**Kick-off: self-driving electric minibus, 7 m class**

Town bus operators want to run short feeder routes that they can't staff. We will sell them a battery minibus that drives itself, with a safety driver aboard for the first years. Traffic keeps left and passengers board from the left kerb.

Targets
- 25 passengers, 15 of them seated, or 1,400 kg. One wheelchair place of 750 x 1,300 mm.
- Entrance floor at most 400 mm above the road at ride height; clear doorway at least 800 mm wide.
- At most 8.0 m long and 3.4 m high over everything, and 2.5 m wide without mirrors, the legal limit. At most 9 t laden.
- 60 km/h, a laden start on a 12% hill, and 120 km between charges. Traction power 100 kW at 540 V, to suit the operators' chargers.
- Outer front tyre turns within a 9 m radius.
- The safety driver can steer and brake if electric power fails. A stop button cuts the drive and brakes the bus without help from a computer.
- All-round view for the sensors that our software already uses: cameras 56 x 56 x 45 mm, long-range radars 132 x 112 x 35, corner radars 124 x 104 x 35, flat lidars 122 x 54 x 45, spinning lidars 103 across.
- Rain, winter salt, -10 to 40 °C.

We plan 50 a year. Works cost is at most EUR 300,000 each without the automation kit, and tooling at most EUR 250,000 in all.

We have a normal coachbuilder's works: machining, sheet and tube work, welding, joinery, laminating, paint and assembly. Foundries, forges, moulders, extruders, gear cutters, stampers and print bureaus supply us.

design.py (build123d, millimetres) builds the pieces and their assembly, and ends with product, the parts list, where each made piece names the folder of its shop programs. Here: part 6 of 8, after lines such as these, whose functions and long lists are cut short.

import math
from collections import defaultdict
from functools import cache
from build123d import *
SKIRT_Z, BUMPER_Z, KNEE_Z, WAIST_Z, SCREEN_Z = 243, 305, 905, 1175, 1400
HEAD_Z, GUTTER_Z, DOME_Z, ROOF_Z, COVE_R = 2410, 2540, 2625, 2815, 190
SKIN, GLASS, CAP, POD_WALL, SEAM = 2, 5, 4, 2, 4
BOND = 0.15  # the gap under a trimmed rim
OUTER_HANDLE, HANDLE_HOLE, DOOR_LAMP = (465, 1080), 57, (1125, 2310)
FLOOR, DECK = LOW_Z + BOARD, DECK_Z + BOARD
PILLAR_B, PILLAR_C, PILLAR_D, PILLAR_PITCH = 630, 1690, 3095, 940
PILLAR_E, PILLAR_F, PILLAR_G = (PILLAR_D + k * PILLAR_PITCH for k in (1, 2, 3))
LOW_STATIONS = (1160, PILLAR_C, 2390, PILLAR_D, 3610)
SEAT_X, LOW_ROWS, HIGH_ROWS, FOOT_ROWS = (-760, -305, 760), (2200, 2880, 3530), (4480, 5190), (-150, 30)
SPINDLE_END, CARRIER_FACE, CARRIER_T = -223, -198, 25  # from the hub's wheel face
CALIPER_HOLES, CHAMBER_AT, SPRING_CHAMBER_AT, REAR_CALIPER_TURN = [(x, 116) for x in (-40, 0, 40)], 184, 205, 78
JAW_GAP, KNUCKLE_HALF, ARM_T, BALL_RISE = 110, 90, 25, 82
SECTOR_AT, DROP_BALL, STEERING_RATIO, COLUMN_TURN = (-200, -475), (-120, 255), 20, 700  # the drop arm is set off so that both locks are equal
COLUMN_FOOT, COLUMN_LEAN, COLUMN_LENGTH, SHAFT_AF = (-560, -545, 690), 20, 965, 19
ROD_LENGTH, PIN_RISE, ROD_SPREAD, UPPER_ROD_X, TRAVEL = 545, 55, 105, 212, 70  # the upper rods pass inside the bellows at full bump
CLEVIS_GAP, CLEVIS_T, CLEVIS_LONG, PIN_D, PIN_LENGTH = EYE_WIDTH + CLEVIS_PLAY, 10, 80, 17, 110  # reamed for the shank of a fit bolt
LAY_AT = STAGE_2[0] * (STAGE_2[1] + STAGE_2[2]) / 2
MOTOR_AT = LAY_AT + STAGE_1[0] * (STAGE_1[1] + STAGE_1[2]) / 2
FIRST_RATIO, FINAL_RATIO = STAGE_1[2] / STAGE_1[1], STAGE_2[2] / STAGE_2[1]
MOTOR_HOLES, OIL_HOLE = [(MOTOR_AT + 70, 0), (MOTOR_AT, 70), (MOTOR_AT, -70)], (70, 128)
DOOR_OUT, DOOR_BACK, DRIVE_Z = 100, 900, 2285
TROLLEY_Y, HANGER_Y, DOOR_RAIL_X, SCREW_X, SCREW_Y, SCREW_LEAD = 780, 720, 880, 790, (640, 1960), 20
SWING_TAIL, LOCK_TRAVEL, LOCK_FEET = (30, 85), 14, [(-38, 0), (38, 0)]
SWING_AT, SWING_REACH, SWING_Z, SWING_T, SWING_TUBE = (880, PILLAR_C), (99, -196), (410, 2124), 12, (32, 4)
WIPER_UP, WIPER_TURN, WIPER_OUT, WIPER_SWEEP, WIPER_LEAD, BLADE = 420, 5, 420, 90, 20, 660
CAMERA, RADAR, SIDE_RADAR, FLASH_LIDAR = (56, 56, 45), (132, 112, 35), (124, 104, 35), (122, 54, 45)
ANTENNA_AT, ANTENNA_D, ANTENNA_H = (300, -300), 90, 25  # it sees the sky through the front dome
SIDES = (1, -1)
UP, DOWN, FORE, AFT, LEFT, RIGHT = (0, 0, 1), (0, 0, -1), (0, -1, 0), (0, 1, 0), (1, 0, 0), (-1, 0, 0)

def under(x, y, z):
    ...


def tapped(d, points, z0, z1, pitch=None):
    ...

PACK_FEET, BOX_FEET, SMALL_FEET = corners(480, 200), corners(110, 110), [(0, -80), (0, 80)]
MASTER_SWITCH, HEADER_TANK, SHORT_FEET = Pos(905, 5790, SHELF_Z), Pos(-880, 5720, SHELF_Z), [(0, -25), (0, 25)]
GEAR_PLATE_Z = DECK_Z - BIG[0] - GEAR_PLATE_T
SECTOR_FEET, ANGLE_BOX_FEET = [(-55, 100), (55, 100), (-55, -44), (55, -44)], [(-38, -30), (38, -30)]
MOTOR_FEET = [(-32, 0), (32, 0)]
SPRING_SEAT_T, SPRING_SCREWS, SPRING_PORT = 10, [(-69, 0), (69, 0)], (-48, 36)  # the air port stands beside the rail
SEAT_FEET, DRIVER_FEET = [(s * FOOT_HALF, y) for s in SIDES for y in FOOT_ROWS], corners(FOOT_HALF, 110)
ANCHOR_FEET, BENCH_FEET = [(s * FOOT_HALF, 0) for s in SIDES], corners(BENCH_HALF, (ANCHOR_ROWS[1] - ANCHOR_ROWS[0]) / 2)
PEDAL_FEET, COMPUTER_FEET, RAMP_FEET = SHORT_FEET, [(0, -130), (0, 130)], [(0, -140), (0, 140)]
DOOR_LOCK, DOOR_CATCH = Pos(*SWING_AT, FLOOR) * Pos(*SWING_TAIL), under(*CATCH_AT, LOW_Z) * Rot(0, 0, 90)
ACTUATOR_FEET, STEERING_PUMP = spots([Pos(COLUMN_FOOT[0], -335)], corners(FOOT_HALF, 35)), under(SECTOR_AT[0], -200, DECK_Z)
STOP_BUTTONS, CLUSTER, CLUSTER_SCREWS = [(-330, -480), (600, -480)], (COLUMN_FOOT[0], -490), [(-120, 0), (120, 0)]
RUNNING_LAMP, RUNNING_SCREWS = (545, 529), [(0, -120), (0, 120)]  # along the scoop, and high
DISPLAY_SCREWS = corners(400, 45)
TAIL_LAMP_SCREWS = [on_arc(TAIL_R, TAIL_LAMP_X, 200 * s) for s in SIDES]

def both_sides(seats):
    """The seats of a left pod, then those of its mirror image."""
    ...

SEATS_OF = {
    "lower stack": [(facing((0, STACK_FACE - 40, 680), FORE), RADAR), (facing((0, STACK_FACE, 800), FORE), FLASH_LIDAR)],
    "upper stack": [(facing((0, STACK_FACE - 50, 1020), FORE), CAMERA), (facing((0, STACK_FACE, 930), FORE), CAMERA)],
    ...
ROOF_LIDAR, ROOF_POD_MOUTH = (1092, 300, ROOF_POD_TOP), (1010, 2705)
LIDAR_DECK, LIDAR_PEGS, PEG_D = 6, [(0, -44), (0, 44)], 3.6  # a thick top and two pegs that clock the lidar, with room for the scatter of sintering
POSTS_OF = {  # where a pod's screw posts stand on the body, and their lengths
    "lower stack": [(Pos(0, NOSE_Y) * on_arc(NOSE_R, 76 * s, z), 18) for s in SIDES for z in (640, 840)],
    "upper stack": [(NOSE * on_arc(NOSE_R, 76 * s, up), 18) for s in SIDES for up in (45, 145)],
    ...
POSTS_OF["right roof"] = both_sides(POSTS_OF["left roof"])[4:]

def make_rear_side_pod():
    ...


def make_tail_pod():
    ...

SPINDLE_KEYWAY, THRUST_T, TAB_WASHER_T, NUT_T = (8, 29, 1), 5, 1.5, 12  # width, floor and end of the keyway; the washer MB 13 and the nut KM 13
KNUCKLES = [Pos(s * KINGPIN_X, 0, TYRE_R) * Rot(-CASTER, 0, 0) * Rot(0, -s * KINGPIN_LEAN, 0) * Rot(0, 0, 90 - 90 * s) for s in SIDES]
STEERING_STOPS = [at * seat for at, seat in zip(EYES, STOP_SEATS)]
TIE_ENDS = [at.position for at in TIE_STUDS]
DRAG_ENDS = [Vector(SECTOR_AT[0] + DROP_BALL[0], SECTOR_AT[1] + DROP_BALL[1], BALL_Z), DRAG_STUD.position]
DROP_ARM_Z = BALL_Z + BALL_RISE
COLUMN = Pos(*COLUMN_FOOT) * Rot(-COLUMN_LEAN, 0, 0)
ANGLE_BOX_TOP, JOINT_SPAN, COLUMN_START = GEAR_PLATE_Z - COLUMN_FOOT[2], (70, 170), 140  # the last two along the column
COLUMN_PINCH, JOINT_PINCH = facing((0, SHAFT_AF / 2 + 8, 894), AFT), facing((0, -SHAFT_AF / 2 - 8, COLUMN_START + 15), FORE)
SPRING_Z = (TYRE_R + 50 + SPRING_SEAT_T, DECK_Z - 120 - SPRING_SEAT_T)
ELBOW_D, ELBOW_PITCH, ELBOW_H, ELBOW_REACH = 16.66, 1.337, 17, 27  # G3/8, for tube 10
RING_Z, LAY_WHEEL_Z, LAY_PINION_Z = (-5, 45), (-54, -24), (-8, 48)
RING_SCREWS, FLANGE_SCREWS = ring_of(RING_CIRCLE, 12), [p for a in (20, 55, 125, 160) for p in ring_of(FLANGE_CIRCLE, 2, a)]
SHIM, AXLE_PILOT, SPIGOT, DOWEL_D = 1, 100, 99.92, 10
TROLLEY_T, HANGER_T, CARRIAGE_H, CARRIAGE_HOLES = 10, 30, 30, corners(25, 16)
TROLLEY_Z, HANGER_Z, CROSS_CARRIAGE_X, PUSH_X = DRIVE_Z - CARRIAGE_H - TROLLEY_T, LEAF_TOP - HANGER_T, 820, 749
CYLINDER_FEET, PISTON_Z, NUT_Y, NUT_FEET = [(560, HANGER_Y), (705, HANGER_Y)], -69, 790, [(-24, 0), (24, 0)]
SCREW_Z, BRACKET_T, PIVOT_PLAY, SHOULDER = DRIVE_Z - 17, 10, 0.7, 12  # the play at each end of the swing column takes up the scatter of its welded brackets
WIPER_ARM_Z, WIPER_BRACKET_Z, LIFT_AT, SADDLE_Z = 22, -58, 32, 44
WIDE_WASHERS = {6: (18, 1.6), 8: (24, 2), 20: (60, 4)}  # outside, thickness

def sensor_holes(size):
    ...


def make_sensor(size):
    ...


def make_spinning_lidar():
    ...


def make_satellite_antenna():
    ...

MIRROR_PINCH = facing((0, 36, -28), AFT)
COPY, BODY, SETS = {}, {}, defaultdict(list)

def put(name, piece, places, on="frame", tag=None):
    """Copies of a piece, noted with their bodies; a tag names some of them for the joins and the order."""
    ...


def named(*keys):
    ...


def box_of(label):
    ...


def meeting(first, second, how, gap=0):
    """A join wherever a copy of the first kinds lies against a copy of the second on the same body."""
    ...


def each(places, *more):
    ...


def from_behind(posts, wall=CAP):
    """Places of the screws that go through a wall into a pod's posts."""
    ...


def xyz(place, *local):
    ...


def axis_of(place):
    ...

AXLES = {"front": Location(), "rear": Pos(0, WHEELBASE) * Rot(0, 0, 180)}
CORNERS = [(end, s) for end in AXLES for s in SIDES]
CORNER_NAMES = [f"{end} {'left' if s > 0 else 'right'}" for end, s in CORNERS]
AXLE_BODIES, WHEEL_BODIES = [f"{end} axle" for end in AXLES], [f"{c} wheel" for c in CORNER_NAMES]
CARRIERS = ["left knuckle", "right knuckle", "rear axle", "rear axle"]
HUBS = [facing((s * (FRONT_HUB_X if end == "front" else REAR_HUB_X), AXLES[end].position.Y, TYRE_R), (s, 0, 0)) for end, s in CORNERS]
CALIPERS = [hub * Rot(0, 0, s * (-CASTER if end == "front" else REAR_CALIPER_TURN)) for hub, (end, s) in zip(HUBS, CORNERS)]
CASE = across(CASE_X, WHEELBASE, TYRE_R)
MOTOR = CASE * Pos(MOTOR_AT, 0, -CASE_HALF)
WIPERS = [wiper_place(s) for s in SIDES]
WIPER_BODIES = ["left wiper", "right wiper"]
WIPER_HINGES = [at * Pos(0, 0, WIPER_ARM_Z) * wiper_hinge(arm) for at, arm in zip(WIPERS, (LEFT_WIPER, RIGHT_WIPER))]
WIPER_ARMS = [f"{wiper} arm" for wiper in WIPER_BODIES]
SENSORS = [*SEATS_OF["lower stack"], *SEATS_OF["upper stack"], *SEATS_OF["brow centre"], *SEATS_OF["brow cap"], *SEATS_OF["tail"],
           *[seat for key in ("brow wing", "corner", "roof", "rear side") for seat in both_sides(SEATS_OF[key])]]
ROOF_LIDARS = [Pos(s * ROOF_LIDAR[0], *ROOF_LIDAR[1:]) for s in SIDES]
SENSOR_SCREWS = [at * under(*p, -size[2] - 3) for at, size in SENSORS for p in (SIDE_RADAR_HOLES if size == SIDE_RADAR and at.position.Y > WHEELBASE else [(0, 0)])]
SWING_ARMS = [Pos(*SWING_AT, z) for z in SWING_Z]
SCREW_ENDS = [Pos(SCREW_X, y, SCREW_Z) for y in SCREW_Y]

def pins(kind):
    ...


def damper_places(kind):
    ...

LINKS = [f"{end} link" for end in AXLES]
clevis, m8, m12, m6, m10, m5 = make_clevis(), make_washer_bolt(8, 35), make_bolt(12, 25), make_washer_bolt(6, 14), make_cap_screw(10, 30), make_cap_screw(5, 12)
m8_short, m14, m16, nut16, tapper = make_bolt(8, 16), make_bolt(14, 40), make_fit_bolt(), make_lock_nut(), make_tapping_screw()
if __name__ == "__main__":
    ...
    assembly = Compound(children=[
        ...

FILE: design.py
        *put("Rear side pod", make_rear_side_pod(), [at for at, _ in both_sides(SEATS_OF["rear side"])]),  # Rear side pod
        *put("Tail pod", make_tail_pod(), Location()),  # Tail pod
        *put("Camera", make_sensor(CAMERA), [at for at, size in SENSORS if size == CAMERA]),  # Camera
        *put("Radar", make_sensor(RADAR), [at for at, size in SENSORS if size == RADAR]),  # Radar
        *put("Side radar", make_sensor(SIDE_RADAR), [at for at, size in SENSORS if size == SIDE_RADAR]),  # Side radar
        *put("Flash lidar", make_sensor(FLASH_LIDAR), [at for at, size in SENSORS if size == FLASH_LIDAR]),  # Flash lidar
        *put("Spinning lidar", make_spinning_lidar(), ROOF_LIDARS),  # Spinning lidar
        *put("Satellite antenna", make_satellite_antenna(), Pos(*ANTENNA_AT, ROOF_Z - CAP)),  # Satellite antenna
        *put("Washer bolt M6x14", m6, SENSOR_SCREWS + each(ROOF_LIDARS, under(0, 0, -LIDAR_DECK)), tag="sensor screws"),  # Washer bolt M6x14
        *put("Tapping screw", tapper, from_behind([post for key in ("lower stack", "upper stack", "brow centre", "brow wings", "tail") for post in POSTS_OF[key]] + both_sides(POSTS_OF["corner"]))
             + from_behind(POSTS_OF["left roof"] + POSTS_OF["right roof"], SKIN + 0.06) + from_behind(POSTS_OF["brow cap"], POD_WALL), tag="pod screws"),  # Tapping screw
    ])

    WHITE, BLACK, CHASSIS, GREY = "#f2f2ec paint", "#0e0f11 paint", "#1d1e21 paint", "#55585c paint"
    STEEL, MILD, ALUMINIUM, PROFILE, GEAR_STEEL = "structural steel S355", "mild steel S235", "aluminium 5052-H32", "aluminium 6063-T6", "case-hardening steel 16MnCr5"

    def made(material, finish, *names):
        return {name: {"folder": name.lower().replace(" ", "_"), "material": material, "finish": finish} for name in names}

    def bought(what, finish, material, grams=None, threads=None):
        return {"bought": what, "finish": finish, "material": material, **({"grams": grams} if grams else {}), **({"threads": threads} if threads else {})}

    def stud(d, pitch, z0, z1):
        return [{"male": True, "d": d, "pitch": pitch, "from": [0, 0, z0], "to": [0, 0, z1]}]

    def tapped_at(d, at, z0, z1):
        return [{**tapped(d, [(0, 0)], 0, 0)[0], "from": xyz(at, 0, 0, z0), "to": xyz(at, 0, 0, z1)}]

    def cased(what, kg, feet, d, finish=GREY, material="aluminium"):
        return bought(what, finish, material, 1000 * kg, tapped(d, feet, 0, 2.5 * d))

    def sensor(what, size, grams):
        return bought(what, "#17191c plastic", "aluminium", grams, tapped(6, sensor_holes(size), 1 - size[2], 11 - size[2]))

    BEARERS = ["Main rail", "Step beam", "Cross tie", "Outrigger", "Sill", "Riser", "Front rail", "Rear rail", "Tray beam", "Front beam", "Front outrigger", "Cab bearer",
               "Outer seat bearer", "Inner seat bearer", "Anchor bearer", "Pack bracket"]
    UNDERFRAME = BEARERS + ["Nose post", "Tail beam", "Shelf bearer"]
    CAGE = ["Pillar", "Short pillar", "A pillar", "Arch post", "Cab post", "Front arch rail", "Rear arch rail", "Rear sill", "Door bay rail", "Long waist rail", "Waist rail", "Upper cab rail",
            "Lower cab rail", "Long brace", "Short brace", "Front cant rail", "Rear cant rail", "Roof stringer"]
    BOWS = ["Roof bow", "Nose bow", "Tail bow"]
    PLATES = ["Battery tray", "Swing bracket", "Roof carrier", "Equipment shelf", "Door drive plate", "Dash post", "Wiper bracket"]
    AXLE_STEEL = ["Axle beam", "Axle eye", "Knuckle", "Clevis", "Spring seat", "Link arm", "Torsion tube", "Tube flange", "Left axle tube", "Right axle tube", "Caliper carrier"]
    BOARDS = ["Entrance floor", "Middle floor", "Rear floor", "Nose deck", "Cab deck", "Rear deck", "Bay deck", "Rear shelf"]
    SKIRTS = ["Cab skirt", "Kerb skirt", "Sill strip", "Door bay skirt", "Middle skirt", "Rear skirt", "Cab sash", "Rear sash"]
    ROOF = ["Left front cove", "Right front cove", "Rear cove", "Front roof sheet", "Rear roof sheet"]
    SIDE_GLASS = ["Cab window", "Kerb window", "Door bay window", "Transom window", "Long window", "Middle window", "Arch window", "Last window", "Quarter light"]
    WHITE_CAPS = ["Bumper centre", "Left bumper corner", "Right bumper corner", "Front dome", "Rear dome", "Rear bumper", "Left corner post", "Right corner post", "Service hatch", "Roof fairing", "Rear fairing", "Rear side pod"]
    BLACK_CAPS = ["Front panel", "Left lamp housing", "Right lamp housing", "Display header", "Pod bracket"]
    PODS = ["Lower stack", "Upper stack", "Brow housing", "Brow cap", "Left brow wing", "Right brow wing", "Left corner pod", "Right corner pod", "Left roof pod", "Right roof pod", "Tail pod"]
    LININGS = ["Side lining", "Front ceiling", "Rear ceiling", "Air duct"]
    LEAF = ["Door stile", "Door rail", "Door hanger", "Guide channel", "Door keeper"]
    TINT = "#2a3236 glass"
    MOTOR_NAME = "water-cooled permanent-magnet traction motor 540 V 100 kW 350 N m, with resolver"
    GEAR_NAME, ANGLE_NAME = "recirculating-ball steering gearbox 20:1, hydraulic assistance", "bevel gearbox 1:1 for steering columns"
    ACTUATOR_NAME, DIFFERENTIAL_NAME = "steer-by-wire column actuator 24 V 10 N m, two brushless motors with drivers", "bevel differential gearbox, 70 journals"
    DOOR_MOTOR_NAME = "ball screw drive 16 x 20 with brushless motor 24 V 100 W 0.8 N m, encoder and driver, free when dead"
    WIPER_NAME = "reversing wiper gear motor 24 V 200 W 60 N m stall, with absolute angle sensor, driver and LIN"
    LAMP_NAME, CATCH_NAME = "round LED lamp module 90, 24 V 20 W, on its aiming cradle", "flange solenoid bolt actuator 24 V 20 W, 14 stroke, 40 N, locks by its spring, with switch and cable release"
    WHEEL_NAME, BUTTON_NAME = "steel wheel 17.5 x 6.00, 6 holes on 222.25, with tubeless tyre 215/75 R17.5", "emergency stop button 22 mm, 40 mm head, 2 NC"
    BEARING_NAME, LAY_BEARING_NAME = "taper roller bearing 30214, 70 x 125 x 26.25", "taper roller bearing 30207, 35 x 72 x 18.25"
    PINION_BEARING_NAME, LOCK_NAME = "cylindrical roller bearing NU 305 C3, 25 x 62 x 17, 46 kN", "solenoid bolt actuator 24 V 20 W, 14 stroke, 40 N, locks by its spring, with switch and cable release"
    SPRING_NAME = "rolling-lobe air spring actuator 210 with bump stop and height sensor, 23 kN at 8 bar"
    TRACK_NAME, PLUG_NAME = "profile rail with two long carriages 20, 1220 long, 21 kN", "profile rail and long carriage 20, 220 long, 21 kN"
    CYLINDER_NAME = "block air cylinder 25 x 100, 150 N in and 195 N out at 4 bar, with 24 V valve, spring rod lock 600 N and a cable release that frees and vents it"
    DAMPER_NAME = "telescopic damper, 140 stroke, rubber eyes"
    TIE_NAME, DRAG_NAME, RUNNING_NAME = "tie rod with two ball joints", "drag link with two ball joints", "LED running lamp 24 V 6 W"
    ball_thread = stud(16, 2, -BALL_RISE - ARM_T + 1, -BALL_RISE - ARM_T - 18)
    motor_taps, block_taps, carriage_taps = tapped(6, MOTOR_FEET, 0, 14), tapped(6, MOTOR_FEET, 17, 3), tapped(5, CARRIAGE_HOLES, CARRIAGE_H, 22)
    # Screws are class 8.8, those of axles, brakes and steering 10.9, and go in with threadlocker; the joints of the gear case and the drive flanges take liquid gasket.
    # The cut edges of skins, pans and trays, which are too large to tumble, are broken to 0.3 with a hand brush before they are coated.
    # The clevises are left bare where bushes, heads and nuts bear. The roof pack and the chiller are bedded in sealant, and fire-stop foam fills the grommets of the bay wall.
    pieces = {
        **made(STEEL, CHASSIS, *UNDERFRAME, *CAGE, *AXLE_STEEL, "Steering plate", "Roof bow", "Tail bow", "Left steering arm", "Right steering arm", "Swing tube", "Swing arm"),
        **made(MILD, CHASSIS, *PLATES, "Nose bow", "Return trunk", "Header post", "Hub cap", "Case cover", "Trolley plate"),
        **made("alloy steel 42CrMo4", CHASSIS, "Spindle", "Rear spindle", "Drop arm"),
        **made(STEEL, "blackened steel", "Thrust washer"),
        **made(STEEL, BLACK, "Left mirror arm", "Right mirror arm", "Mirror foot"),
        **made(STEEL, "#e2452a paint", "Stanchion", "Guard hoop", "Hoop foot", "Guard rail", "Screen hoop"),
        **made("plywood", GREY, *BOARDS, "Deck filler", "Catch cover"),
        **made(ALUMINIUM, WHITE, *SKIRTS, *ROOF, "Front arch lip", "Rear arch lip", "Number plate"),
        **made(ALUMINIUM, BLACK, "Front band", "Rear band", "Dashboard", "Door hanger", "Door keeper"),
        **made(ALUMINIUM, "#b9bbbd paint", *LININGS, "Front duct end", "Rear duct end", "Column cover"),
        **made(ALUMINIUM, GREY, "Door header", "Header end"),
        **made(MILD, CHASSIS, "Wheel box", "Rear wheel box", "Belly pan"),
        **made(MILD, GREY, "Step panel", "Stair", "Bay wall", "Cabinet", "Left cable cover", "Right cable cover", "Guard panel",
               "Cab stair", "Side closer", "Top closer", "Cabinet end", "Cabinet back", "Screen panel", "Foot ledge"),
        **made(ALUMINIUM, "#d9b23c paint", "Entrance tread"),
        **made(PROFILE, BLACK, "Door stile", "Door rail", "Guide channel", "Gutter", "Door drip rail", "Left pillar cover", "Right pillar cover", "Screen post"),
        **made(PROFILE, "aluminium", "Fairing rail"),
        **made(PROFILE, WHITE, "Roof strip"),
        **made(PROFILE, "polished aluminium", "Trim strip"),
        **made("ABS", WHITE, *WHITE_CAPS),
        **made("ABS", BLACK, *BLACK_CAPS),
        **made("PA12", WHITE, *PODS),
        **made("ductile iron", CHASSIS, "Hub", "Gear case half"),
        **made(GEAR_STEEL, "ground steel", "Ring gear", "Layshaft", "Lay wheel", "Motor pinion", "Kingpin"),
        **made("alloy steel 42CrMo4", "blackened steel", "Left half shaft", "Right half shaft", "Drive flange"),
        **made("steel C45", "zinc steel", "Column shaft", "Cross shaft"),
        **made("phosphor bronze", "bronze", "Kingpin bush"),
        **made("FR4", "green plastic", "Stop board"),
        **{name: bought(f"toughened tinted glass, {name.lower()}", TINT, "glass") for name in SIDE_GLASS + ["Door glass", "Rear window"]},
        "Windscreen": bought("laminated curved windscreen glass", "#5a666c glass", "glass"),
        **{name: {"bought": f"{standard} {name.split()[-1]}"} for name in list(SETS) for word, standard in (("Bolt M", "ISO4017"), ("Screw M", "ISO4762"), ("Set screw M", "ISO4026"), ("Nut M", "ISO4032")) if name.startswith(word)},
        **{f"Washer bolt M{d}x{length}": bought(f"hexagon screw M{d} x {length} with captive wide washer", "zinc steel", "steel", grams, stud(d, pitch, 0, WIDE_WASHERS[d][1] - length))
           for d, pitch, length, grams in ((6, 1, 14, 8), (8, 1.25, 30, 22), (8, 1.25, 35, 24))},
        "Fit bolt M16x110": bought("hexagon fit bolt DIN 610 M16 x 110, class 10.9, plain shank 17 x 89", "blackened steel", "steel", 230, stud(16, 2, -89, -110)),
        **{f"{end} wheel stud": bought(f"knurled wheel stud M20 x 1.5 x {length}", "blackened steel", "steel", 55 + 2.4 * length, stud(20, 1.5, -22, -length)) for end, length in (("Front", 58), ("Rear", 68))},
        "Wheel nut": bought("wheel nut M20 x 1.5 with thrust collar", "zinc steel", "steel", 125, tapped(20, [(0, 0)], 0, 25, 1.5)),
        "Sector washer": bought("wide washer ISO 7093, 22 x 60 x 4", "zinc steel", "steel", 77),
        "Sector nut": {"bought": "ISO7040 M20"},
        "Grease nipple": bought("straight cone-head grease nipple, M6 x 1", "zinc steel", "steel", 3, stud(6, 1, 0, -5.5)),
        "Breather plug": bought("filler plug M16 x 1.5 with breather and sealing ring", "zinc steel", "steel", 22, stud(16, 1.5, 0, -10)),
        "Drain plug": bought("magnetic drain plug M16 x 1.5 with sealing ring", "zinc steel", "steel", 22, stud(16, 1.5, 0, -10)),
        "Cable gland": bought("cable gland M25 x 1.5, cable 9 to 17 mm, nylon, IP68", "light grey plastic", "PA6", 19, stud(25, 1.5, 0, -9)),
        "Lead gland": bought("cable gland M25 x 1.5 with reducing seal, cable 3 to 6 mm, nylon, IP68", "light grey plastic", "PA6", 22, stud(25, 1.5, 0, -9)),
        "Aircon gasket": bought("closed-cell EPDM foam gasket 14 thick, for the roof air conditioner", "black rubber", "EPDM foam", 1100),
        "Air elbow": bought("push-in elbow G3/8, 10 mm tube, swivelling, 10 bar", "brass", "brass", 45, stud(ELBOW_D, ELBOW_PITCH, 0, -8)),
        "Lock nut": bought("all-metal lock nut ISO 7042 M16", "zinc steel", "steel", 36, tapped(16, [(0, 0)], 0, 15.5)),
        "Tapping screw": {"bought": "TAPPING 4.8x16"},
        "Grommet": {**bought("rubber grommet for a 20 mm hole, 20 x 15, 2 mm panel", "black rubber", "rubber", 2), "flexible": True},
        "Standoff": bought("hexagon standoff M3 x 15", "brass", "brass", 3, tapped(3, [(0, 0)], 0, 15)),
        "Tyre": bought(WHEEL_NAME, "black rubber", "rubber", 29000),
        "Wheel": bought(WHEEL_NAME, "#c4c6c8 paint", "steel", 25000),
        "Axle bearing cup": bought(BEARING_NAME, "ground steel", "bearing steel 100Cr6", 420),
        "Axle bearing cone": bought(BEARING_NAME, "ground steel", "bearing steel 100Cr6", 830),
        "Layshaft bearing cup": bought(LAY_BEARING_NAME, "ground steel", "bearing steel 100Cr6", 110),
        "Layshaft bearing cone": bought(LAY_BEARING_NAME, "ground steel", "bearing steel 100Cr6", 220),
        "Hub seal": bought("shaft seal 90 x 125 x 12", "black rubber", "rubber NBR", 110),
        "Pole ring": bought("ABS pole ring 175 x 192 x 10, 80 teeth", "zinc steel", "steel", 315),
        "Core plug": bought("cup plug DIN 443, 46", "zinc steel", "steel", 34),
        "Dowel": {"bought": f"ISO2338 {DOWEL_D}x24"},
        "Axle shim": bought("bearing shim 114 x 124, 0.6 to 1.4 in steps of 0.025", "steel", "steel", 15),
        "Layshaft shim": bought("bearing shim 61 x 71, 0.6 to 1.4 in steps of 0.025", "steel", "steel", 8),
        "Pinion bearing": bought(PINION_BEARING_NAME, "ground steel", "bearing steel 100Cr6", 185),
        "Pinion bearing ring": bought(PINION_BEARING_NAME, "ground steel", "bearing steel 100Cr6", 55),
        "Column joint": bought("double cardan steering joint, hexagon 19", "zinc steel", "steel", 750, tapped_at(6, JOINT_PINCH, 2, -8)),
        "Foot valve": cased("dual-circuit foot brake valve 10 bar with treadle and 5 V sensor", 2.5, PEDAL_FEET, 8, "black plastic"),
        "Parking valve": cased("parking brake relay valve 10 bar with anti-compounding port, solenoid 24 V 10 W, vents when dead", 2.5, SMALL_FEET, 8, "aluminium"),
        "Protection valve": cased("four-circuit protection valve 10 bar", 2, SMALL_FEET, 8, "aluminium"),
        "Parking switch": bought("parking brake switch 22 mm, push-pull, 24 V", "#d9b23c plastic", "PA6", 50, stud(22, 1, 0, -14)),
        "Door lock": bought(LOCK_NAME, "zinc steel", "steel", 2600, tapped(8, LOCK_FEET, 0, 20)),
        "Lock bolt": bought(LOCK_NAME, "steel", "steel", 130),
        "Door catch": bought(CATCH_NAME, "zinc steel", "steel", 2600, tapped(8, LOCK_FEET, 0, 20)),
        "Catch bolt": bought(CATCH_NAME, "steel", "steel", 150),
        "Emergency handle": bought("emergency door release handle 72 for three cables, latching, with switch", "#e0521e plastic", "PA6 and steel", 320, stud(HANDLE_HOLE - 1, 1.5, 0, -14)),
        "Handle nut": bought("ring nut M56 x 1.5", "black plastic", "PA6", 10, tapped(HANDLE_HOLE - 1, [(0, 0)], 0, 8, 1.5)),
        "Door regulator": cased("air pressure regulator 10 bar, locked at 4 bar, with relief valve", 0.6, SHORT_FEET, 8, "aluminium"),
        "Door lamp": bought("LED door step lamp 24 V 5 W", "#d5d8dc plastic", "PC", 250),
        "Door button": bought("door push button 48, 24 V, IP67", "stainless steel", "stainless steel", 60),
        "Side display": bought("LED side destination display 24 V 25 W", "#2b2c2f plastic", "aluminium", 3000),
        "Ramp": cased("folding wheelchair ramp 800 x 1200, 300 kg, in its holder", 16, RAMP_FEET, 8, "aluminium"),
        "Tip-up bench": cased("wall bench with two tip-up seats and stowed wheelchair belts", 30, BENCH_FEET, 10, "#22385e fabric", "steel and foam"),
        "Wheelchair anchor": bought("wheelchair floor anchor 110, 15 kN", "zinc steel", "steel", 580, tapped(10, ANCHOR_FEET, 0, 10)),
        "Roof hatch": bought("roof escape hatch 500 x 600", "#f2f2ec plastic", "ASA", 8000),
        "Service flap": bought("hinged access flap 260 x 220 with quarter-turn lock, marked for the high-voltage service plug", "#e8661a plastic", "ASA", 450),
        "Window hammer": bought("emergency window hammer in its holder", "red plastic", "PA6 and steel", 160),
        "Corner reflector": bought("smoked reflector strip 14 x 52", "#1b1c1e plastic", "acrylic", 3),
        "Nozzle": {**bought("snap-in demister nozzle 40", "black plastic", "PP", 10), "flexible": True},
        "Tow cap": {**bought("rubber blanking cap for a 25 mm hole", "black rubber", "rubber", 6), "flexible": True},
        "Bay grommet": {**bought("rubber grommet for a 110 mm hole, 2 mm panel", "black rubber", "rubber", 10), "flexible": True},
        "Shelf grommet": {**bought("rubber grommet for a 60 mm hole, 3 mm panel", "black rubber", "rubber", 6), "flexible": True},
        "Spindle nut": bought("slotted nut KM 13, M65 x 2", "zinc steel", "steel", 200, tapped(65, [(0, 0)], 0, NUT_T, 2)),
        "Tab washer": bought("tab washer MB 13", "steel", "steel", 29),
        "Brake disc": bought("vented brake disc 320 x 28", "cast iron", "cast iron", 13000),
        **{f"{end} caliper": bought(f"air disc brake caliper with pads, {chamber} and wheel speed sensor", GREY, "ductile iron", grams, tapped(14, CALIPER_HOLES, CARRIER_FACE, CARRIER_FACE + 18))
           for end, chamber, grams in (("Front", "chamber", 9500), ("Rear", "spring brake chamber 140 x 190", 15500))},
        "Tie rod": bought(TIE_NAME, CHASSIS, "steel", 5200),
        "Tie rod stud": bought(TIE_NAME, "steel", "steel", 330, ball_thread),
        "Drag link": bought(DRAG_NAME, CHASSIS, "steel", 4000),
        "Drag link stud": bought(DRAG_NAME, "steel", "steel", 330, ball_thread),
        "Steering gear": bought(GEAR_NAME, CHASSIS, "ductile iron", 22000, tapped(12, SECTOR_FEET, 0, -18)),
        "Sector shaft": bought(GEAR_NAME, "steel", "steel", 6000, stud(20, 2.5, DROP_ARM_Z + 1 - GEAR_PLATE_Z, DROP_ARM_Z - 30 - GEAR_PLATE_Z)),
        "Worm shaft": bought(GEAR_NAME, "steel", "steel", 1300),
        "Angle box": bought(ANGLE_NAME, "aluminium", "aluminium", 2000, tapped(12, ANGLE_BOX_FEET, ANGLE_BOX_TOP, ANGLE_BOX_TOP - 18)),
        "Bevel shaft": bought(ANGLE_NAME, "steel", "steel", 220),
        "Steering actuator": bought(ACTUATOR_NAME, "black plastic", "aluminium", 12000, [tap for p in ACTUATOR_FEET for tap in tapped_at(10, COLUMN.inverse() * Pos(*p, DECK), 0, 25)]),
        "Actuator sleeve": bought(ACTUATOR_NAME, "steel", "steel", 4000, tapped_at(6, COLUMN_PINCH, -1, -8)),
        "Steering wheel": bought("steering wheel 450", "black plastic", "steel and polyurethane", 3000),
        "Differential": bought(DIFFERENTIAL_NAME, "cast iron", "ductile iron", 13000, tapped(10, RING_SCREWS, RING_Z[0], -19)),
        "Side gear": bought(DIFFERENTIAL_NAME, "steel", "steel", 1150),
        "Motor stator": bought(MOTOR_NAME, "aluminium", "aluminium, steel and copper", 56000, tapped(10, [(x - MOTOR_AT, y) for x, y in MOTOR_HOLES], 0, -20)),
        "Motor rotor": bought(MOTOR_NAME, "steel", "steel", 24000),
        "Air spring": bought(SPRING_NAME, "black rubber", "rubber", 4500, tapped(10, SPRING_SCREWS, SPRING_Z[1] - SPRING_Z[0], SPRING_Z[1] - SPRING_Z[0] - 18)
                             + tapped(ELBOW_D, [SPRING_PORT], SPRING_Z[1] - SPRING_Z[0] + SPRING_SEAT_T, SPRING_Z[1] - SPRING_Z[0], ELBOW_PITCH)),
        "Spring piston": bought(SPRING_NAME, "zinc steel", "steel", 2500, tapped(10, SPRING_SCREWS, 0, 17)),
        "Link bush": bought("rubber-metal bush 17 x 50 x 70", "blackened steel", "steel and rubber", 520),
        "Upper rod": bought("splayed torque rod 545 with rubber bushes", CHASSIS, "steel", 5600),
        "Damper tube": bought(DAMPER_NAME, CHASSIS, "steel", 2600),
        "Damper rod": bought(DAMPER_NAME, "chrome", "steel", 900),
        "Battery pack": cased("lithium iron phosphate battery pack 180 V 35 kWh, with protection, thermistors, fuse and service plug", 300, PACK_FEET, 12, "#2b2d30 paint"),
        "Air conditioner": cased("roof air conditioner 540 V 5 kW", 170, PACK_FEET, 12, "aluminium"),
        "Battery chiller": cased("battery chiller 540 V 3 kW with pump and header tank", 85, PACK_FEET, 12, "aluminium"),
        "Buffer converter": cased("DC converter 24 V to 24 V 3 kW", 9, SMALL_FEET, 8, "aluminium"),
        "Body module": cased("body control module 24 V with fuses, CAN and sensor network switch", 1.2, SMALL_FEET, 8, "black plastic"),
        "Charge inlet": cased("DC charge inlet 540 V 125 A with charge controller, plug lock and thermistors", 4, SMALL_FEET, 8, "black plastic", "PA6 and copper"),
        "Valve block": cased("brake pressure modulator and levelling valve 24 V, 10 bar", 5, SMALL_FEET, 8, "aluminium"),
        "Steering pump": cased("electro-hydraulic steering pump 24 V 1.5 kW 130 bar, with tank and driver", 14, SMALL_FEET, 8, "aluminium"),
        "Demister": cased("demister with 24 V 300 W blower and 24 V 1200 W PTC heater with thermostat and thermal fuse", 14, SMALL_FEET, 8, BLACK, "steel"),
        "Fare box": cased("fare box with card reader 24 V 50 W", 55, SMALL_FEET, 8, GREY, "steel"),
        "Driver seat": cased("sprung driver's seat", 48, DRIVER_FEET, 10, "#1f2226 fabric", "steel and foam"),
        "Ceiling lamp": bought("LED ceiling lamp 24 V 30 W", "white plastic", "PC", 1800),
        "Inverter": cased("water-cooled traction inverter 540 V 120 kW", 28, BOX_FEET, 8, "aluminium"),
        "Distribution box": cased("high-voltage distribution box 540 V 300 A, with contactors, fuses, precharge and insulation monitor", 32, BOX_FEET, 8, "aluminium"),
        "Converter": cased("DC converter 540 V to 24 V 6 kW", 18, BOX_FEET, 8, "aluminium"),
        "Radiator": cased("radiator with 24 V 300 W fan and pump", 22, SMALL_FEET, 8, BLACK),
        "Compressor": cased("air compressor 540 V 3 kW 10 bar with dryer", 65, BOX_FEET, 8),
        "Header tank": cased("coolant header tank 8 l with 1 bar filler cap", 1.5, SMALL_FEET, 8, "white plastic", "PP"),
        "Master switch": cased("battery master switch 24 V 300 A", 1, SHORT_FEET, 8, "red plastic", "PA6 and copper"),
        "Service battery": cased("sealed lead battery 12 V 100 Ah with vent spigot, in its tray", 28, SMALL_FEET, 8, "black plastic", "lead and PP"),
        "Terminal cover": bought("battery post clamp in its insulating cover", "black plastic", "PVC and brass", 90),
        **{name: bought(f"battery post clamp with {amps} A fuse, in its insulating cover", "red plastic", "PVC and brass", 180) for name, amps in (("Main fuse", 300), ("Buffer fuse", 100))},
        "Air tank": cased("air tank 16 l 10 bar with safety valve, drain and bracket", 10, SMALL_FEET, 8, CHASSIS, "steel"),
        "Seat": cased("city bus seat on its pedestal", 20, SEAT_FEET, 10, "#22385e fabric", "steel and foam"),
        "Pedal": cased("floor pedal with sensor, 5 V", 2, PEDAL_FEET, 8, "black plastic"),
        "Computer": cased("vehicle computer 24 V 600 W with CAN, Ethernet and inertial unit", 22, COMPUTER_FEET, 8, BLACK),
        "Instrument panel": bought("instrument cluster 24 V 10 W", "black plastic", "ABS", 2000, tapped(6, CLUSTER_SCREWS, 0, 13)),

        "Stop button": bought(BUTTON_NAME, "red plastic", "PA6", 60, stud(22, 1, 0, -14)),
        "Button nut": bought("ring nut M22 x 1", "black plastic", "PA6", 3, tapped(22, [(0, 0)], 0, 8, 1)),
        "Rail foot": bought("handrail clamp foot 32, for two M8", GREY, "steel", 480),
        "Door track": bought(TRACK_NAME, "ground steel", "bearing steel", 2700),
        "Door carriage": bought(TRACK_NAME, "ground steel", "bearing steel", 390, carriage_taps),
        "Plug track": bought(PLUG_NAME, "ground steel", "bearing steel", 490),
        "Plug carriage": bought(PLUG_NAME, "ground steel", "bearing steel", 390, carriage_taps),
        "Plug cylinder": bought(CYLINDER_NAME, "aluminium", "aluminium", 1800, tapped(6, [(x, 0) for x, _ in CYLINDER_FEET], 0, -14)),
        "Plug piston": bought(CYLINDER_NAME, "steel", "steel", 360),
        "Door seal": bought("hollow EPDM door seal with sensitive edge, 24 V", "black rubber", "rubber EPDM", 1100),
        "Door motor": bought(DOOR_MOTOR_NAME, "black plastic", "aluminium, steel and copper", 2100, block_taps),
        "Door screw": bought(DOOR_MOTOR_NAME, "ground steel", "steel", 3000),
        "Door nut": bought(DOOR_MOTOR_NAME, "steel", "steel", 520, tapped(6, NUT_FEET, -13, 1)),
        "Screw bearing": bought("screw end bearing block 12", "blackened steel", "steel", 400, block_taps),
        "Swing pin": bought("shoulder screw ISO 7379 16 x 12, M12", "blackened steel", "steel", 70, stud(12, 1.75, -SHOULDER, -SHOULDER - 18)),
        "Guide roller": bought("stud track roller 30, M10", "steel", "steel", 130, stud(10, 1.5, 0, -SWING_T)),
        "Wiper motor": bought(WIPER_NAME, "zinc steel", "steel", 2600, motor_taps),
        "Wiper shaft": bought(WIPER_NAME, "blackened steel", "steel", 220, stud(8, 1.25, WIPER_BRACKET_Z - WIPER_ARM_Z - 5, WIPER_BRACKET_Z - WIPER_ARM_Z - 15)),
        **{f"{hand} wiper {part}": bought(f"wiper arm with hinged head and spring, 12 N at the blade, cranked to the {hand.lower()}", BLACK, "steel", grams)
           for hand in ("Left", "Right") for part, grams in (("head", 80), ("arm", 700))},
        "Wiper blade": bought("wiper blade 660", "black plastic", "steel", 260, tapped(6, [(0, 0)], WIPER_ARM_Z, WIPER_ARM_Z - 12)),
        "Mirror head": bought("bus mirror head 345 x 200 with clamp", "#1b1c1e plastic", "ABS", 1800, tapped_at(6, MIRROR_PINCH, -1, -25)),
        "Kerb mirror": bought("kerb mirror 170 on its stalk, with clamp", "#2b2c2f plastic", "ABS", 600),
        "Destination display": bought("LED destination display 24 V 60 W", "#7d8085 plastic", "aluminium", 6000, tapped(6, DISPLAY_SCREWS, 0, 12)),
        "Round lamp": bought(LAMP_NAME, "chrome", "PC", 450),
        "Lamp cradle": bought(LAMP_NAME, "black plastic", "PA6 and steel", 60, tapped(6, [(0, 0)], 0, 10)),
        "Running lamp": bought(RUNNING_NAME, "black plastic", "PC", 120, tapped(6, RUNNING_SCREWS, 0, 10)),
        "Running lamp lens": bought(RUNNING_NAME, "white plastic", "PC", 8),
        "Side marker": bought("LED side indicator 24 V 2 W", "#e0521e plastic", "PC", 90),
        "Reflector": bought("LED side marker lamp 24 V 1 W", "#b8681c plastic", "PC", 35),
        "Tail lamp": bought("LED tail lamp cluster 24 V 15 W", "#b01616 plastic", "PC", 900, [tap for at in TAIL_LAMP_SCREWS for tap in tapped_at(6, at, 0, 11)]),
        "Camera": sensor("automotive camera 12 V 3 W", CAMERA, 160),
        "Radar": sensor("long-range radar 24 V 7 W", RADAR, 520),
        "Side radar": sensor("corner radar 24 V 5 W", SIDE_RADAR, 420),
        "Flash lidar": sensor("solid-state lidar 24 V 15 W", FLASH_LIDAR, 700),
        "Satellite antenna": bought("satellite antenna with receiver, 24 V 3 W, Ethernet", "light grey plastic", "ASA", 220),
        "Spinning lidar": bought("spinning lidar 24 V 10 W", "#4a6390 paint", "aluminium", 830, tapped(6, [(0, 0)], 0, 12)),
    }

    SKELETON = UNDERFRAME + CAGE + BOWS
    joins = [
        # MIG welds
        *meeting(SKELETON, SKELETON, "weld"), *meeting(PLATES + ["Steering plate", "frame clevises", "frame seats"], SKELETON, "weld"), *meeting(["Return trunk"], ["Roof carrier"], "weld"),
        *meeting(["Header post"], ["Door drive plate"], "weld"), *meeting(["Header end"], ["Door header"], "weld"), *meeting(["Cabinet end", "Cabinet back"], ["Cabinet"], "weld"),
        *meeting(["screen feet", "Screen panel", "Foot ledge"], ["Screen hoop"], "weld", 0.15),
        *meeting(LEAF, LEAF, "weld"), *meeting(["Swing arm"], ["Swing tube"], "weld"), *meeting(["Link arm"], ["Torsion tube"], "weld", 0.15), *meeting(["Hoop foot", "Guard panel"], ["Guard hoop"], "weld"), ["Guard rail-1", "Guard panel-1", "weld"],
        *meeting(["Axle eye", "axle clevises", "axle seats", "Tube flange", "Rear spindle"], ["Axle beam", "Left axle tube", "Right axle tube"], "weld"),
        *[[spindle, carrier, "weld"] for spindle, carrier in zip(named("Spindle", "Rear spindle"), named("Knuckle", "Caliper carrier"))],
        *meeting(["Mirror foot"], ["Left mirror arm", "Right mirror arm"], "weld"), *meeting(["Drive flange"], ["Left half shaft", "Right half shaft"], "weld"),
        *meeting(BOARDS + ["Step panel"], BEARERS + ["Tail bow"], "glue"),
        *meeting(["Wheel box", "Rear wheel box", "Stair", "Cab stair", "Entrance tread", "Bay wall"], BOARDS, "glue"), *meeting(["Stair", "Cab stair", "Catch cover"], ["Step panel"], "glue"),
        *meeting(["Side closer", "Top closer"], ["Bay wall", "Pillar"], "glue"), *meeting(["Deck filler"], ["Bay deck"], "glue"),
        *meeting(["Front duct end", "Rear duct end"], ["Roof bow", "Left cable cover", "Right cable cover"], "glue"),
        ["Service flap-1", "Service hatch-1", "glue"], ["Aircon gasket-1", "Front roof sheet-1", "glue"], ["Door lamp-1", "Transom window-1", "glue"], ["Satellite antenna-1", "Front dome-1", "glue"],
        *meeting(LININGS + ["Left cable cover", "Right cable cover", "Column cover", "Window hammer"], CAGE, "glue"), *meeting(["Ceiling lamp", "Air duct"], ["Front ceiling", "Rear ceiling"], "glue"),
        *meeting(SKIRTS + SIDE_GLASS + ["Front band", "Rear band", "Door drip rail"], CAGE + ["Sill"], "glue"),
        *meeting(ROOF + ["Front dome", "Rear dome"], ["Roof bow"], "glue"),
        *meeting(["Bumper centre", "Left bumper corner", "Right bumper corner", "Left lamp housing", "Right lamp housing", "Front panel", "Windscreen", "Trim strip", "Display header"], ["Nose bow"], "glue"),
        *meeting(["Left pillar cover", "Right pillar cover"], ["A pillar", "Nose bow-4"], "glue"),
        *meeting(["Left corner post", "Right corner post", "Rear window"], ["Tail bow"], "glue"),
        *meeting(["Fairing rail", "Roof strip", "Roof hatch"], ROOF, "glue"), *meeting(["Door glass", "Door seal"], ["Door stile", "Door rail"], "glue"),
        *meeting(["Front arch lip", "Rear arch lip", "Side marker", "Reflector", "Door button"], SKIRTS, "glue"), *meeting(["Gutter"], ["Front band", "Rear band", *ROOF], "glue"),
        *meeting(["Screen post"], ["Windscreen", "Left pillar cover", "Right pillar cover"], "glue"), ["Side display-1", "Long window-1", "glue"],
        *meeting(["Corner reflector"], ["Left bumper corner", "Right bumper corner"], "glue"),
        *meeting(["Rear side pod", "Pod bracket"], ["Rear skirt", "Front band"], "glue", BOND),
        # press fits, snaps and clamps
        *meeting(["hub cups", "Hub seal", "wheel studs", "Pole ring"], ["Hub"], "press"), *meeting(["case cups", "Layshaft bearing cup"], ["Gear case half"], "press"),
        *meeting(["case cones"], ["Differential"], "press"), *meeting(["Layshaft bearing cone", "Lay wheel"], ["Layshaft"], "press"), ["Motor pinion-1", "Motor rotor-1", "press"],
        *meeting(["Kingpin"], ["Axle eye"], "press"), *meeting(["Kingpin bush"], ["Knuckle"], "press"), *meeting(["Link bush"], ["Link arm"], "press"),
        *meeting(["Core plug"], ["Spindle"], "press"), *meeting(["Dowel"], ["Gear case half-2"], "press"), ["Pinion bearing-1", "Case cover-1", "press"], ["Pinion bearing ring-1", "Motor rotor-1", "press"],
        *meeting(["Grommet", "Bay grommet", "Shelf grommet", "Nozzle", "Tow cap"], ["Front band", "Bay wall", "Front duct end", "Equipment shelf", "Dashboard", "Bumper centre"], "snap"),
        *meeting(["Rail foot"], ["Stanchion"], "clamp"), *meeting(["Terminal cover", "Main fuse", "Buffer fuse"], ["Service battery"], "clamp"),
        *meeting(["Mirror head", "Kerb mirror"], ["Left mirror arm", "Right mirror arm"], "clamp"),
    ]

    def hinge(name, on, at, axis, turn=None, moves=None, **more):
        return {"name": name, "type": "hinge", "on": on, "moves": moves or name, "at": list(at), "axis": list(axis), **({"range": turn} if turn else {}), **more}

    def slide(name, on, moves, at, axis, travel, **more):
        return {"name": name, "type": "slide", "on": on, "moves": moves, "at": list(at), "axis": list(axis), "range": travel, **more}

    def pinned(first, second, at, axis=LEFT):
        return {"between": [first, second], "at": list(at), "axis": list(axis)}

    ROD_SWING = round(math.degrees(math.asin(TRAVEL / ROD_LENGTH)), 1)
    UNLOCKED = {"door lock": LOCK_TRAVEL, "door catch": LOCK_TRAVEL}
    joints, loops = [], []
    for k, (corner, name) in enumerate(zip(CORNERS, CORNER_NAMES)):
        axle, link = f"{corner[0]} axle", f"{corner[0]} link"
        if corner[1] > 0:  # the link carries the axle; the upper rods close the parallelogram
            joints += [hinge(f"{corner[0]} suspension", "frame", pins("lower frame")[k], LEFT, [-ROD_SWING, ROD_SWING], link),
                       hinge(f"{axle} bush", link, pins("lower axle")[k], LEFT, moves=axle)]
        joints += [hinge(f"{name} upper rod", "frame", pins("upper frame")[k], LEFT), hinge(f"{name} damper", axle, pins("damper axle")[k], LEFT),
                   slide(f"{name} damper rod", f"{name} damper", f"{name} damper rod", pins("damper frame")[k], axis_of(damper_places("damper axle")[k]), [-TRAVEL, TRAVEL])]
        loops += [pinned(f"{name} upper rod", axle, pins("upper axle")[k]), pinned(f"{name} damper rod", "frame", pins("damper frame")[k])]
    joints += [
        hinge("steering", "frame", COLUMN_FOOT, axis_of(COLUMN), [-COLUMN_TURN, COLUMN_TURN], "steering wheel"),
        hinge("cross shaft", "frame", COLUMN_FOOT, LEFT),
        hinge("drop arm", "frame", (*SECTOR_AT, GEAR_PLATE_Z - 100), UP),
        hinge("left kingpin", "front axle", xyz(KNUCKLES[0]), axis_of(KNUCKLES[0]), moves="left knuckle"),
        hinge("right kingpin", "front axle", xyz(KNUCKLES[1]), axis_of(KNUCKLES[1]), moves="right knuckle"),
        {"name": "drag link", "type": "ball", "on": "drop arm", "moves": "drag link", "at": list(DRAG_ENDS[0]), "axis": list(UP)},
        {"name": "tie rod", "type": "ball", "on": "left knuckle", "moves": "tie rod", "at": list(TIE_ENDS[0]), "axis": list(UP)},
        *[hinge(wheel, carrier, xyz(hub, 0, 0, -60), LEFT) for wheel, carrier, hub in zip(WHEEL_BODIES, CARRIERS, HUBS)],
        hinge("differential", "rear axle", xyz(CASE), LEFT),
        hinge("layshaft", "rear axle", xyz(CASE, LAY_AT, 0, 0), LEFT),
        hinge("rotor", "rear axle", xyz(MOTOR), LEFT),
        slide("door slide", "frame", "trolley", (DOOR_RAIL_X, TROLLEY_Y, DRIVE_Z - 15), AFT, [0, DOOR_BACK], after={**UNLOCKED, "door plug": DOOR_OUT}),
        slide("door plug", "trolley", "door", (CROSS_CARRIAGE_X, HANGER_Y, TROLLEY_Z - 15), LEFT, [0, DOOR_OUT], after=UNLOCKED),
        slide("door lock", "frame", "lock bolt", xyz(DOOR_LOCK, 0, 0, 50), DOWN, [0, LOCK_TRAVEL]),
        slide("door catch", "frame", "catch bolt", xyz(DOOR_CATCH, 0, 0, 10), DOWN, [0, LOCK_TRAVEL]),
        hinge("swing column", "frame", (*SWING_AT, SWING_Z[0] - BRACKET_T / 2), UP),
        hinge("door screw", "frame", xyz(SCREW_ENDS[1]), AFT),
        hinge("right wiper", "frame", xyz(WIPERS[1], 0, 0, WIPER_BRACKET_Z), axis_of(WIPERS[1]), [0, WIPER_SWEEP]),
        hinge("left wiper", "frame", xyz(WIPERS[0], 0, 0, WIPER_BRACKET_Z), axis_of(WIPERS[0]), [-WIPER_SWEEP, 0], after={"right wiper": WIPER_SWEEP}),
        *[hinge(arm, wiper, xyz(at), axis_of(at * Rot(-90, 0, 0)), [-6, 8]) for arm, wiper, at in zip(WIPER_ARMS, WIPER_BODIES, WIPER_HINGES)],
    ]
    loops += [
        {"type": "ball", "between": ["drag link", "left knuckle"], "at": list(DRAG_ENDS[1])},
        {"type": "ball", "between": ["tie rod", "right knuckle"], "at": list(TIE_ENDS[1])},
        {"type": "slot", "between": ["door", "swing column"], "at": xyz(SWING_ARMS[0], *SWING_REACH, SWING_T + 23), "axis": list(UP), "along": list(AFT)},
    ]
    couples = [
        {"follows": "cross shaft", "drive": "steering", "ratio": 1, "between": ["Bevel shaft-2", "Bevel shaft-1"], "unit": True},
        {"follows": "drop arm", "drive": "cross shaft", "ratio": -1 / STEERING_RATIO, "between": ["Sector shaft-1", "Worm shaft-1"], "unit": True},
        {"follows": "differential", "drive": "rear left wheel", "ratio": 1, "between": ["Differential-1", "Side gear-1"], "unit": True},
        {"follows": "rear right wheel", "drive": "differential", "ratio": 1, "between": ["Side gear-2", "Differential-1"], "unit": True},
        {"follows": "layshaft", "drive": "differential", "ratio": -FINAL_RATIO, "between": ["Layshaft-1", "Ring gear-1"]},
        {"follows": "rotor", "drive": "layshaft", "ratio": -FIRST_RATIO, "between": ["Motor pinion-1", "Lay wheel-1"]},
        {"follows": "door screw", "drive": "door slide", "ratio": -360 / SCREW_LEAD, "between": ["Door screw-1", "Door nut-1"], "unit": True},
    ]
    drives = [
        {"joint": "rear left wheel", "by": ["Motor stator-1", "Motor rotor-1"], "rated": 2400, "peak": 4980, "speed": 2950, "brake": True},
        {"joint": "steering", "by": ["Steering actuator-1", "Actuator sleeve-1"], "rated": 10, "peak": 10, "speed": 310},
        *[{"joint": f"{end} suspension", "by": [f"Air spring-{2 * k + 1}", f"Spring piston-{2 * k + 1}"], "rated": 25000, "peak": 25000, "speed": 3} for k, end in enumerate(AXLES)],
        {"joint": "door slide", "by": ["Door motor-1", "Door screw-1"], "rated": 150, "peak": 220, "speed": 300},
        {"joint": "door plug", "by": ["Plug cylinder-1", "Plug piston-1"], "rated": 150, "peak": 195, "speed": 100, "brake": True},
        {"joint": "door lock", "by": ["Door lock-1", "Lock bolt-1"], "rated": 40, "peak": 40, "speed": 100},
        {"joint": "door catch", "by": ["Door catch-1", "Catch bolt-1"], "rated": 40, "peak": 40, "speed": 100},
        *[{"joint": wiper, "by": [f"Wiper motor-{k + 1}", f"Wiper shaft-{k + 1}"], "rated": 15, "peak": 60, "speed": 300} for k, wiper in enumerate(WIPER_BODIES)],
    ]
    bodies = {"frame": []}
    for label, body in BODY.items():
        bodies.setdefault(body, []).append(label)

    NUT_RUN = PIN_LENGTH - CLEVIS_GAP - 2 * CLEVIS_T + 0.4  # of a lock nut, off the end of its fit bolt
    OUT, IN, OWN, BACK = (lambda s, at: (s, 0, 0)), (lambda s, at: (-s, 0, 0)), (lambda s, at: axis_of(at)), (lambda s, at: axis_of(at * under(0, 0, 0)))

    def fit(way, travel, *keys):
        """A step for each key and each direction. way may depend on a copy's side and place; a list among the keys goes in as one."""
        steps = []
        for key in keys:
            by_way = defaultdict(list)
            for label in named(*key) if isinstance(key, list) else named(key):
                by_way[tuple(way(math.copysign(1, box_of(label).center().X), COPY[label].location) if callable(way) else way)].append(label)
            steps += [{"put": labels, "from": list(heading), "travel": travel} for heading, labels in by_way.items()]
        return steps

    def singly(way, travel, *keys):
        return fit(way, travel, *named(*keys))

    def led(key, *moves):
        return [{"put": named(*key) if isinstance(key, list) else named(key), "path": [list(move) for move in moves]}]

    def group(name, first, *steps):
        start = [first] if isinstance(first, str) and first[0] == "@" else named(*first) if isinstance(first, list) else named(first)
        return [{"group": name, "steps": [{"put": start}, *sum(steps, [])]}]

    def bring(name, way, travel):
        return [{"put": [f"@{name}"], "from": list(way), "travel": travel}]

    def built(name, way, travel, first, *steps):
        return group(name, first, *steps) + bring(name, way, travel)

    def of(body, *keys):
        return [label for label in named(*keys) if BODY[label] == body]

    def share(key, k, n):
        size = len(SETS[key]) // n
        return SETS[key][k * size:(k + 1) * size]

    def at_corner(k, *keys):
        return [label for key in keys for label in share(key, k, 4)]

    def wheel_end(k):
        out = (CORNERS[k][1], 0, 0)
        inboard = (-CORNERS[k][1], 0, 0)
        outer, inner = map(list, zip(at_corner(k, "hub cups"), at_corner(k, "hub cones")))
        return built(f"{CORNER_NAMES[k]} hub", out, 200, at_corner(k, "Hub"), fit(inboard, 80, inner, at_corner(k, "Hub seal")), fit(inboard, 200, at_corner(k, "wheel studs")),
                     fit(inboard, 60, at_corner(k, "Pole ring"), at_corner(k, "Brake disc"), at_corner(k, "disc screws"))) \
            + fit(out, 80, outer, *at_corner(k, "Thrust washer", "Tab washer", "Spindle nut")) + fit(axis_of(CALIPERS[k] * Rot(-90, 0, 0)), 150, at_corner(k, "calipers")) + fit(OWN, 42, at_corner(k, "caliper bolts"))

    def links(k):
        """Upper rod, damper and air spring of a corner, onto its axle."""
        (_, *bolts), (_, upper_nut, damper_nut) = at_corner(k, "axle pins"), at_corner(k, "axle pin nuts")
        return fit(OWN, 200, at_corner(k, "Damper tube", "Damper rod")) + fit(UP, 80, at_corner(k, "Upper rod"), upper_nut) + singly(OWN, 115, *bolts) + fit(OWN, NUT_RUN, damper_nut) \
            + fit(UP, 50, at_corner(k, "Air spring", "Spring piston")) + singly(DOWN, 27, *at_corner(k, "spring piston screws"))

    def link(name):
        tube = of(name, "Torsion tube")
        return group(name, tube, fit(OUT, 50, of(name, "Link arm"), of(name, "Link bush")))

    def hung(name):
        pinned_at = lambda key: share(key, LINKS.index(name), 2)[::3]
        return bring(name, DOWN, 100) + singly(OWN, 115, *pinned_at("axle pins")) + singly(OWN, NUT_RUN, *pinned_at("axle pin nuts"))

    def brackets(k):
        lower, upper, damper = at_corner(k, "axle clevises")
        return fit(DOWN, 50, lower) + fit(UP, 50, upper, damper, at_corner(k, "axle seats"))

    def steering_stop(k):
        return built(f"{CARRIERS[k]} stop", axis_of(STEERING_STOPS[k]), 40, share("stop screws", k, 2), fit(BACK, 40, share("Nut M12", k, 2)))

    def knuckle(k):
        top, bottom = share("Kingpin bush", k, 2)
        return built(CARRIERS[k], axis_of(KNUCKLES[k] * Rot(0, 90, 0)), 150, f"Knuckle-{k + 1}", fit(OUT, 70, f"Spindle-{k + 1}"), fit(IN, 100, f"Core plug-{k + 1}"),
                     fit(OWN, 40, top, bottom, share("Grease nipple", k, 2))) + fit(OWN, 200, f"Kingpin-{k + 1}")

    def cups(k):
        """Shims and cups into a half of the gear case."""
        return fit(OWN, 100, *[SETS[key][k] for key in ("Axle shim", "case cups", "Layshaft shim", "Layshaft bearing cup")])

    def axle_tube(k, tube, shaft):
        out = (SIDES[k], 0, 0)
        return built(tube, out, 50, tube, fit(IN, 30, f"Tube flange-{k + 1}"), fit(out, 260, f"Rear spindle-{k + 1}", f"Caliper carrier-{k + 1}"), brackets(k + 2)) \
            + singly(OWN, 52, *share("flange bolts", k, 2)) + wheel_end(k + 2) \
            + built(shaft, out, 900, shaft, fit(out, 50, f"Drive flange-{k + 1}")) + fit(OWN, 40, share("Screw M10x30", k, 2)) + links(k + 2)

    def through_window(seat):
        y = COPY[seat].location.position.Y
        middle = min((PILLAR_C + PILLAR_D) / 2, *(p + PILLAR_PITCH / 2 for p in (PILLAR_D, PILLAR_E, PILLAR_F)), key=lambda m: abs(m - y))
        return led(seat, (0, 0, WAIST_Z + 75 - COPY[seat].location.position.Z), (0, middle - y, 0))

    def near(name, *keys):
        return [label for label in named(*keys) if box_of(label).overlaps(box_of(name)) and COPY[label].distance_to(COPY[name]) < 0.06]

    def fitted_pod(name):
        """A pod with its sensors, built aside."""
        screws = sorted(near(name, "sensor screws"), key=lambda screw: axis_of(COPY[screw].location)[2])
        steps = sum((through_mouth(screw) for screw in screws), []) if "roof" in name else singly(OWN, 30, *screws)
        if name == "Brow housing-1":
            steps += screwed_on("Brow cap-1", UP)
        return group(name, name, singly(OWN, 60, *near(name, "Camera", "Radar", "Side radar", "Flash lidar", "Spinning lidar")), steps)

    def screwed_on(name, way):
        screws = [screw for screw in near(name, "pod screws") if name == "Brow cap-1" or screw not in SETS["pod screws"][-2:]]
        return bring(name, way, 150) + fit(OWN, 30, screws)

    def through_mouth(screw):
        way = Vector(axis_of(COPY[screw].location))
        out = way * (100 if way.Z < -0.9 else 30)
        at = COPY[screw].location.position + out
        return led(screw, out, 3 * Vector(math.copysign(ROOF_POD_MOUTH[0], at.X) - at.X, 0, ROOF_POD_MOUTH[1] - at.Z))

    low_ties, low_outriggers = len(LOW_STATIONS), 2 * len(LOW_STATIONS)
    far_pins = SETS["frame pins"][5::6]  # of the right dampers, over the drop arm and the motor
    inner_screws = SETS["spring screws"][:4:2]  # of the front springs, between the rails
    order = [
        # the frame is welded in a jig, then painted
        {"put": SETS["Main rail"]},
        *fit(UP, 200, "Step beam", SETS["Cross tie"][:low_ties], SETS["Outrigger"][:low_outriggers], "Sill", "Riser", "Front rail", "Rear rail",
             SETS["Cross tie"][low_ties:], SETS["Outrigger"][low_outriggers:], "Front beam", "Front outrigger", "Cab bearer", "Inner seat bearer", "Outer seat bearer", "Anchor bearer", "Pack bracket", "Tail beam"),
        *fit(DOWN, 100, "Steering plate", "frame seats", SETS["frame clevises"][2::3], SETS["frame clevises"][1::3], SETS["frame clevises"][::3]),
        *fit(OUT, 200, "Pillar", "Arch post", "Cab post", "Rear sill", "Front arch rail", "Rear arch rail", "Short pillar", "A pillar", "Door bay rail", "Long waist rail", "Waist rail",
             "Upper cab rail", "Lower cab rail", "Long brace", "Short brace"),
        *fit(DOWN, 200, "Tray beam"), *fit(UP, 100, "Shelf bearer"), *fit(UP, 20, "Battery tray", "Equipment shelf"), *fit(IN, 100, "Door drive plate", "Swing bracket"), *fit(DOWN, 100, "Header post"),
        *fit(OUT, 200, "Front cant rail"), *fit(UP, 200, "Rear cant rail", "Roof stringer", "Roof bow", "Roof carrier"), *fit(DOWN, 100, "Return trunk"),
        *fit(FORE, 200, "Nose post", "Nose bow"), *fit(DOWN, 100, "Wiper bracket"), *fit(UP, 400, "Dash post"), *fit(AFT, 200, "Tail bow"),
        # floors
        *led("Entrance floor", (0, 0, 30), (0, 1200, 0), (0, 0, 570)), *singly(UP, 600, "Middle floor", "Rear floor", "Entrance tread"), *fit(UP, 900, "Step panel"), *led("Nose deck", (0, 0, 50), (0, -400, 0)),
        *fit(UP, 50, "Rear shelf"), *singly(UP, 30, "Cab deck", "Rear deck", "Bay deck"), *fit(OUT, 100, "Deck filler"),
        # steering gear
        *built("steering gear", DOWN, 100, ["Steering gear", "Sector shaft", "Worm shaft"], fit(DOWN, 60, "Drop arm", "Sector washer", "Sector nut"), fit(RIGHT, 50, "Cross shaft", ["Angle box", "Bevel shaft"])),
        *[step for bolt in SETS["steering bolts"][:2] for step in led(bolt, (0, 0, 37), (0, 400, 0))], *singly(OWN, 37, *SETS["steering bolts"][2:]), *fit(OWN, 300, "Column joint"),
        # door
        *fit(DOWN, 100, ["Door track", "Door carriage"]), *fit(OWN, 30, SETS["track screws"][2:]),
        {**fit(OWN, 30, SETS["track screws"][:2])[0], "aside": {label: [0, 80, 0] for label in SETS["Door carriage"]}},
        *built("door drive", DOWN, 100, ["Door motor", "Door screw", "Door nut"], fit(FORE, 40, "Screw bearing")), *fit(OWN, 20, "door motor screws"),
        *built("trolley", DOWN, 100, "Trolley plate", fit(DOWN, 50, ["Plug track", "Plug carriage"]), fit(OWN, 30, SETS["plug track screws"][2::3]),
               [{**fit(OWN, 30, SETS["plug track screws"][::3] + SETS["plug track screws"][1::3])[0], "aside": {label: [DOOR_OUT + 4, 0, 0] for label in SETS["Plug carriage"]}}],
               fit(DOWN, 50, ["Plug cylinder", "Plug piston"]), fit(OWN, 30, "cylinder screws")),
        *fit(OWN, 30, "trolley screws", "door nut screws"),
        *built("leaf", LEFT, 400, "Door rail", fit(LEFT, 100, "Door stile"), fit(RIGHT, 50, "Door hanger", "Guide channel", "Door keeper"), fit(LEFT, 50, "Door seal", "Door glass")),
        *fit(OWN, 50, "hanger screws", "piston screw"),
        *group("swing column", "Swing tube", fit(DOWN, 30, "Swing arm-1"), fit(UP, 30, "Swing arm-2", "Guide roller")),
        *fit(UP, 600, ["Door lock", "Lock bolt"]), *fit(DOWN, 150, ["Door catch", "Catch bolt"]), *fit(OWN, 50, "catch bolts"),
        {"put": ["@swing column"], "path": [[0, -160, 0], [0, 0, -25], [-680, 0, 0], [0, 1860, 0]], "aside": {"Lock bolt-1": [0, 0, -LOCK_TRAVEL]}},
        *led("Swing pin-1", (0, 0, -31), (-200, 0, 0), (-480, 1700, 0)), *fit(UP, 50, "Swing pin-2"),
        # cabin
        *singly(lambda s, at: (-2 * s, 0, 5), 1300, "Side lining"),
        *[step for k, hoop in enumerate(SETS["Screen hoop"]) for step in
          group(f"screen {k + 1}", hoop, fit(FORE, 50, f"Screen panel-{k + 1}"), fit(DOWN, 600, f"Foot ledge-{k + 1}", share("screen feet", k, 3)))
          + [{"put": [f"@screen {k + 1}"], "path": [[0, 0, 20], [0, -400, 0], [-SEAT_X[k], 0, 0], [0, 0, 2500]]}]], *fit(OWN, 50, "screen bolts", "ledge bolts"), *singly(UP, 900, "Stair", "Cab stair"),
        *singly(UP, 1150, "Service battery-3", "Service battery-4", "Buffer converter", "Buffer fuse", *SETS["Terminal cover"][3:]),
        *built("rack", UP, 1150, "Cabinet-2", fit(LEFT, 50, "Cabinet end"), fit(RIGHT, 50, "Cabinet back")), *fit(UP, 600, share("cabinet screws", 1, 2)),
        *fit(UP, 900, "Fare box", "Ramp", "Wheelchair anchor"), *led("Tip-up bench", (0, 0, 20), (300, 0, 0), (0, 400, 0), (0, 0, 900)), *fit(IN, 100, "Window hammer"),
        *[step for seat in SETS["Seat"][1:] + SETS["Seat"][:1] for step in through_window(seat)], *fit(UP, 570, "Driver seat", "Computer", "Demister", "Pedal", "Foot valve"),
        *fit(DOWN, 100, ["Body module-1", "Valve block", "Parking valve", "Door regulator"]), *led("Steering pump", (0, 0, -150), (0, 300, 0)),
        *singly(OWN, 70, "hanging bolts"), *fit(OWN, 50, "floor bolts"), *singly(OWN, 60, "deck bolts"), *fit(OWN, 130, "seat bolts", "anchor bolts"),
        *built("stop board", UP, 600, "Cabinet-1", fit(DOWN, 50, "Standoff"), fit(OWN, 20, SETS["Screw M3x6"][:4]), fit(DOWN, 50, "Stop board", SETS["Screw M3x6"][4:])), *fit(UP, 450, share("cabinet screws", 0, 2)),
        *fit(OWN, 100, ["Wiper motor", "Wiper shaft"], "wiper motor screws"),
        *built("dashboard", UP, 600, "Dashboard", fit(UP, 60, "Instrument panel", "Stop button", "Parking switch", "Nozzle"), fit(DOWN, 50, "Button nut", "cluster screws")), *singly(OWN, 30, "dash screws"),
        *fit((0, 1, 2), 800, ["Steering actuator", "Actuator sleeve"]), *fit(OWN, 130, "pedal bolts", "column bolts"),
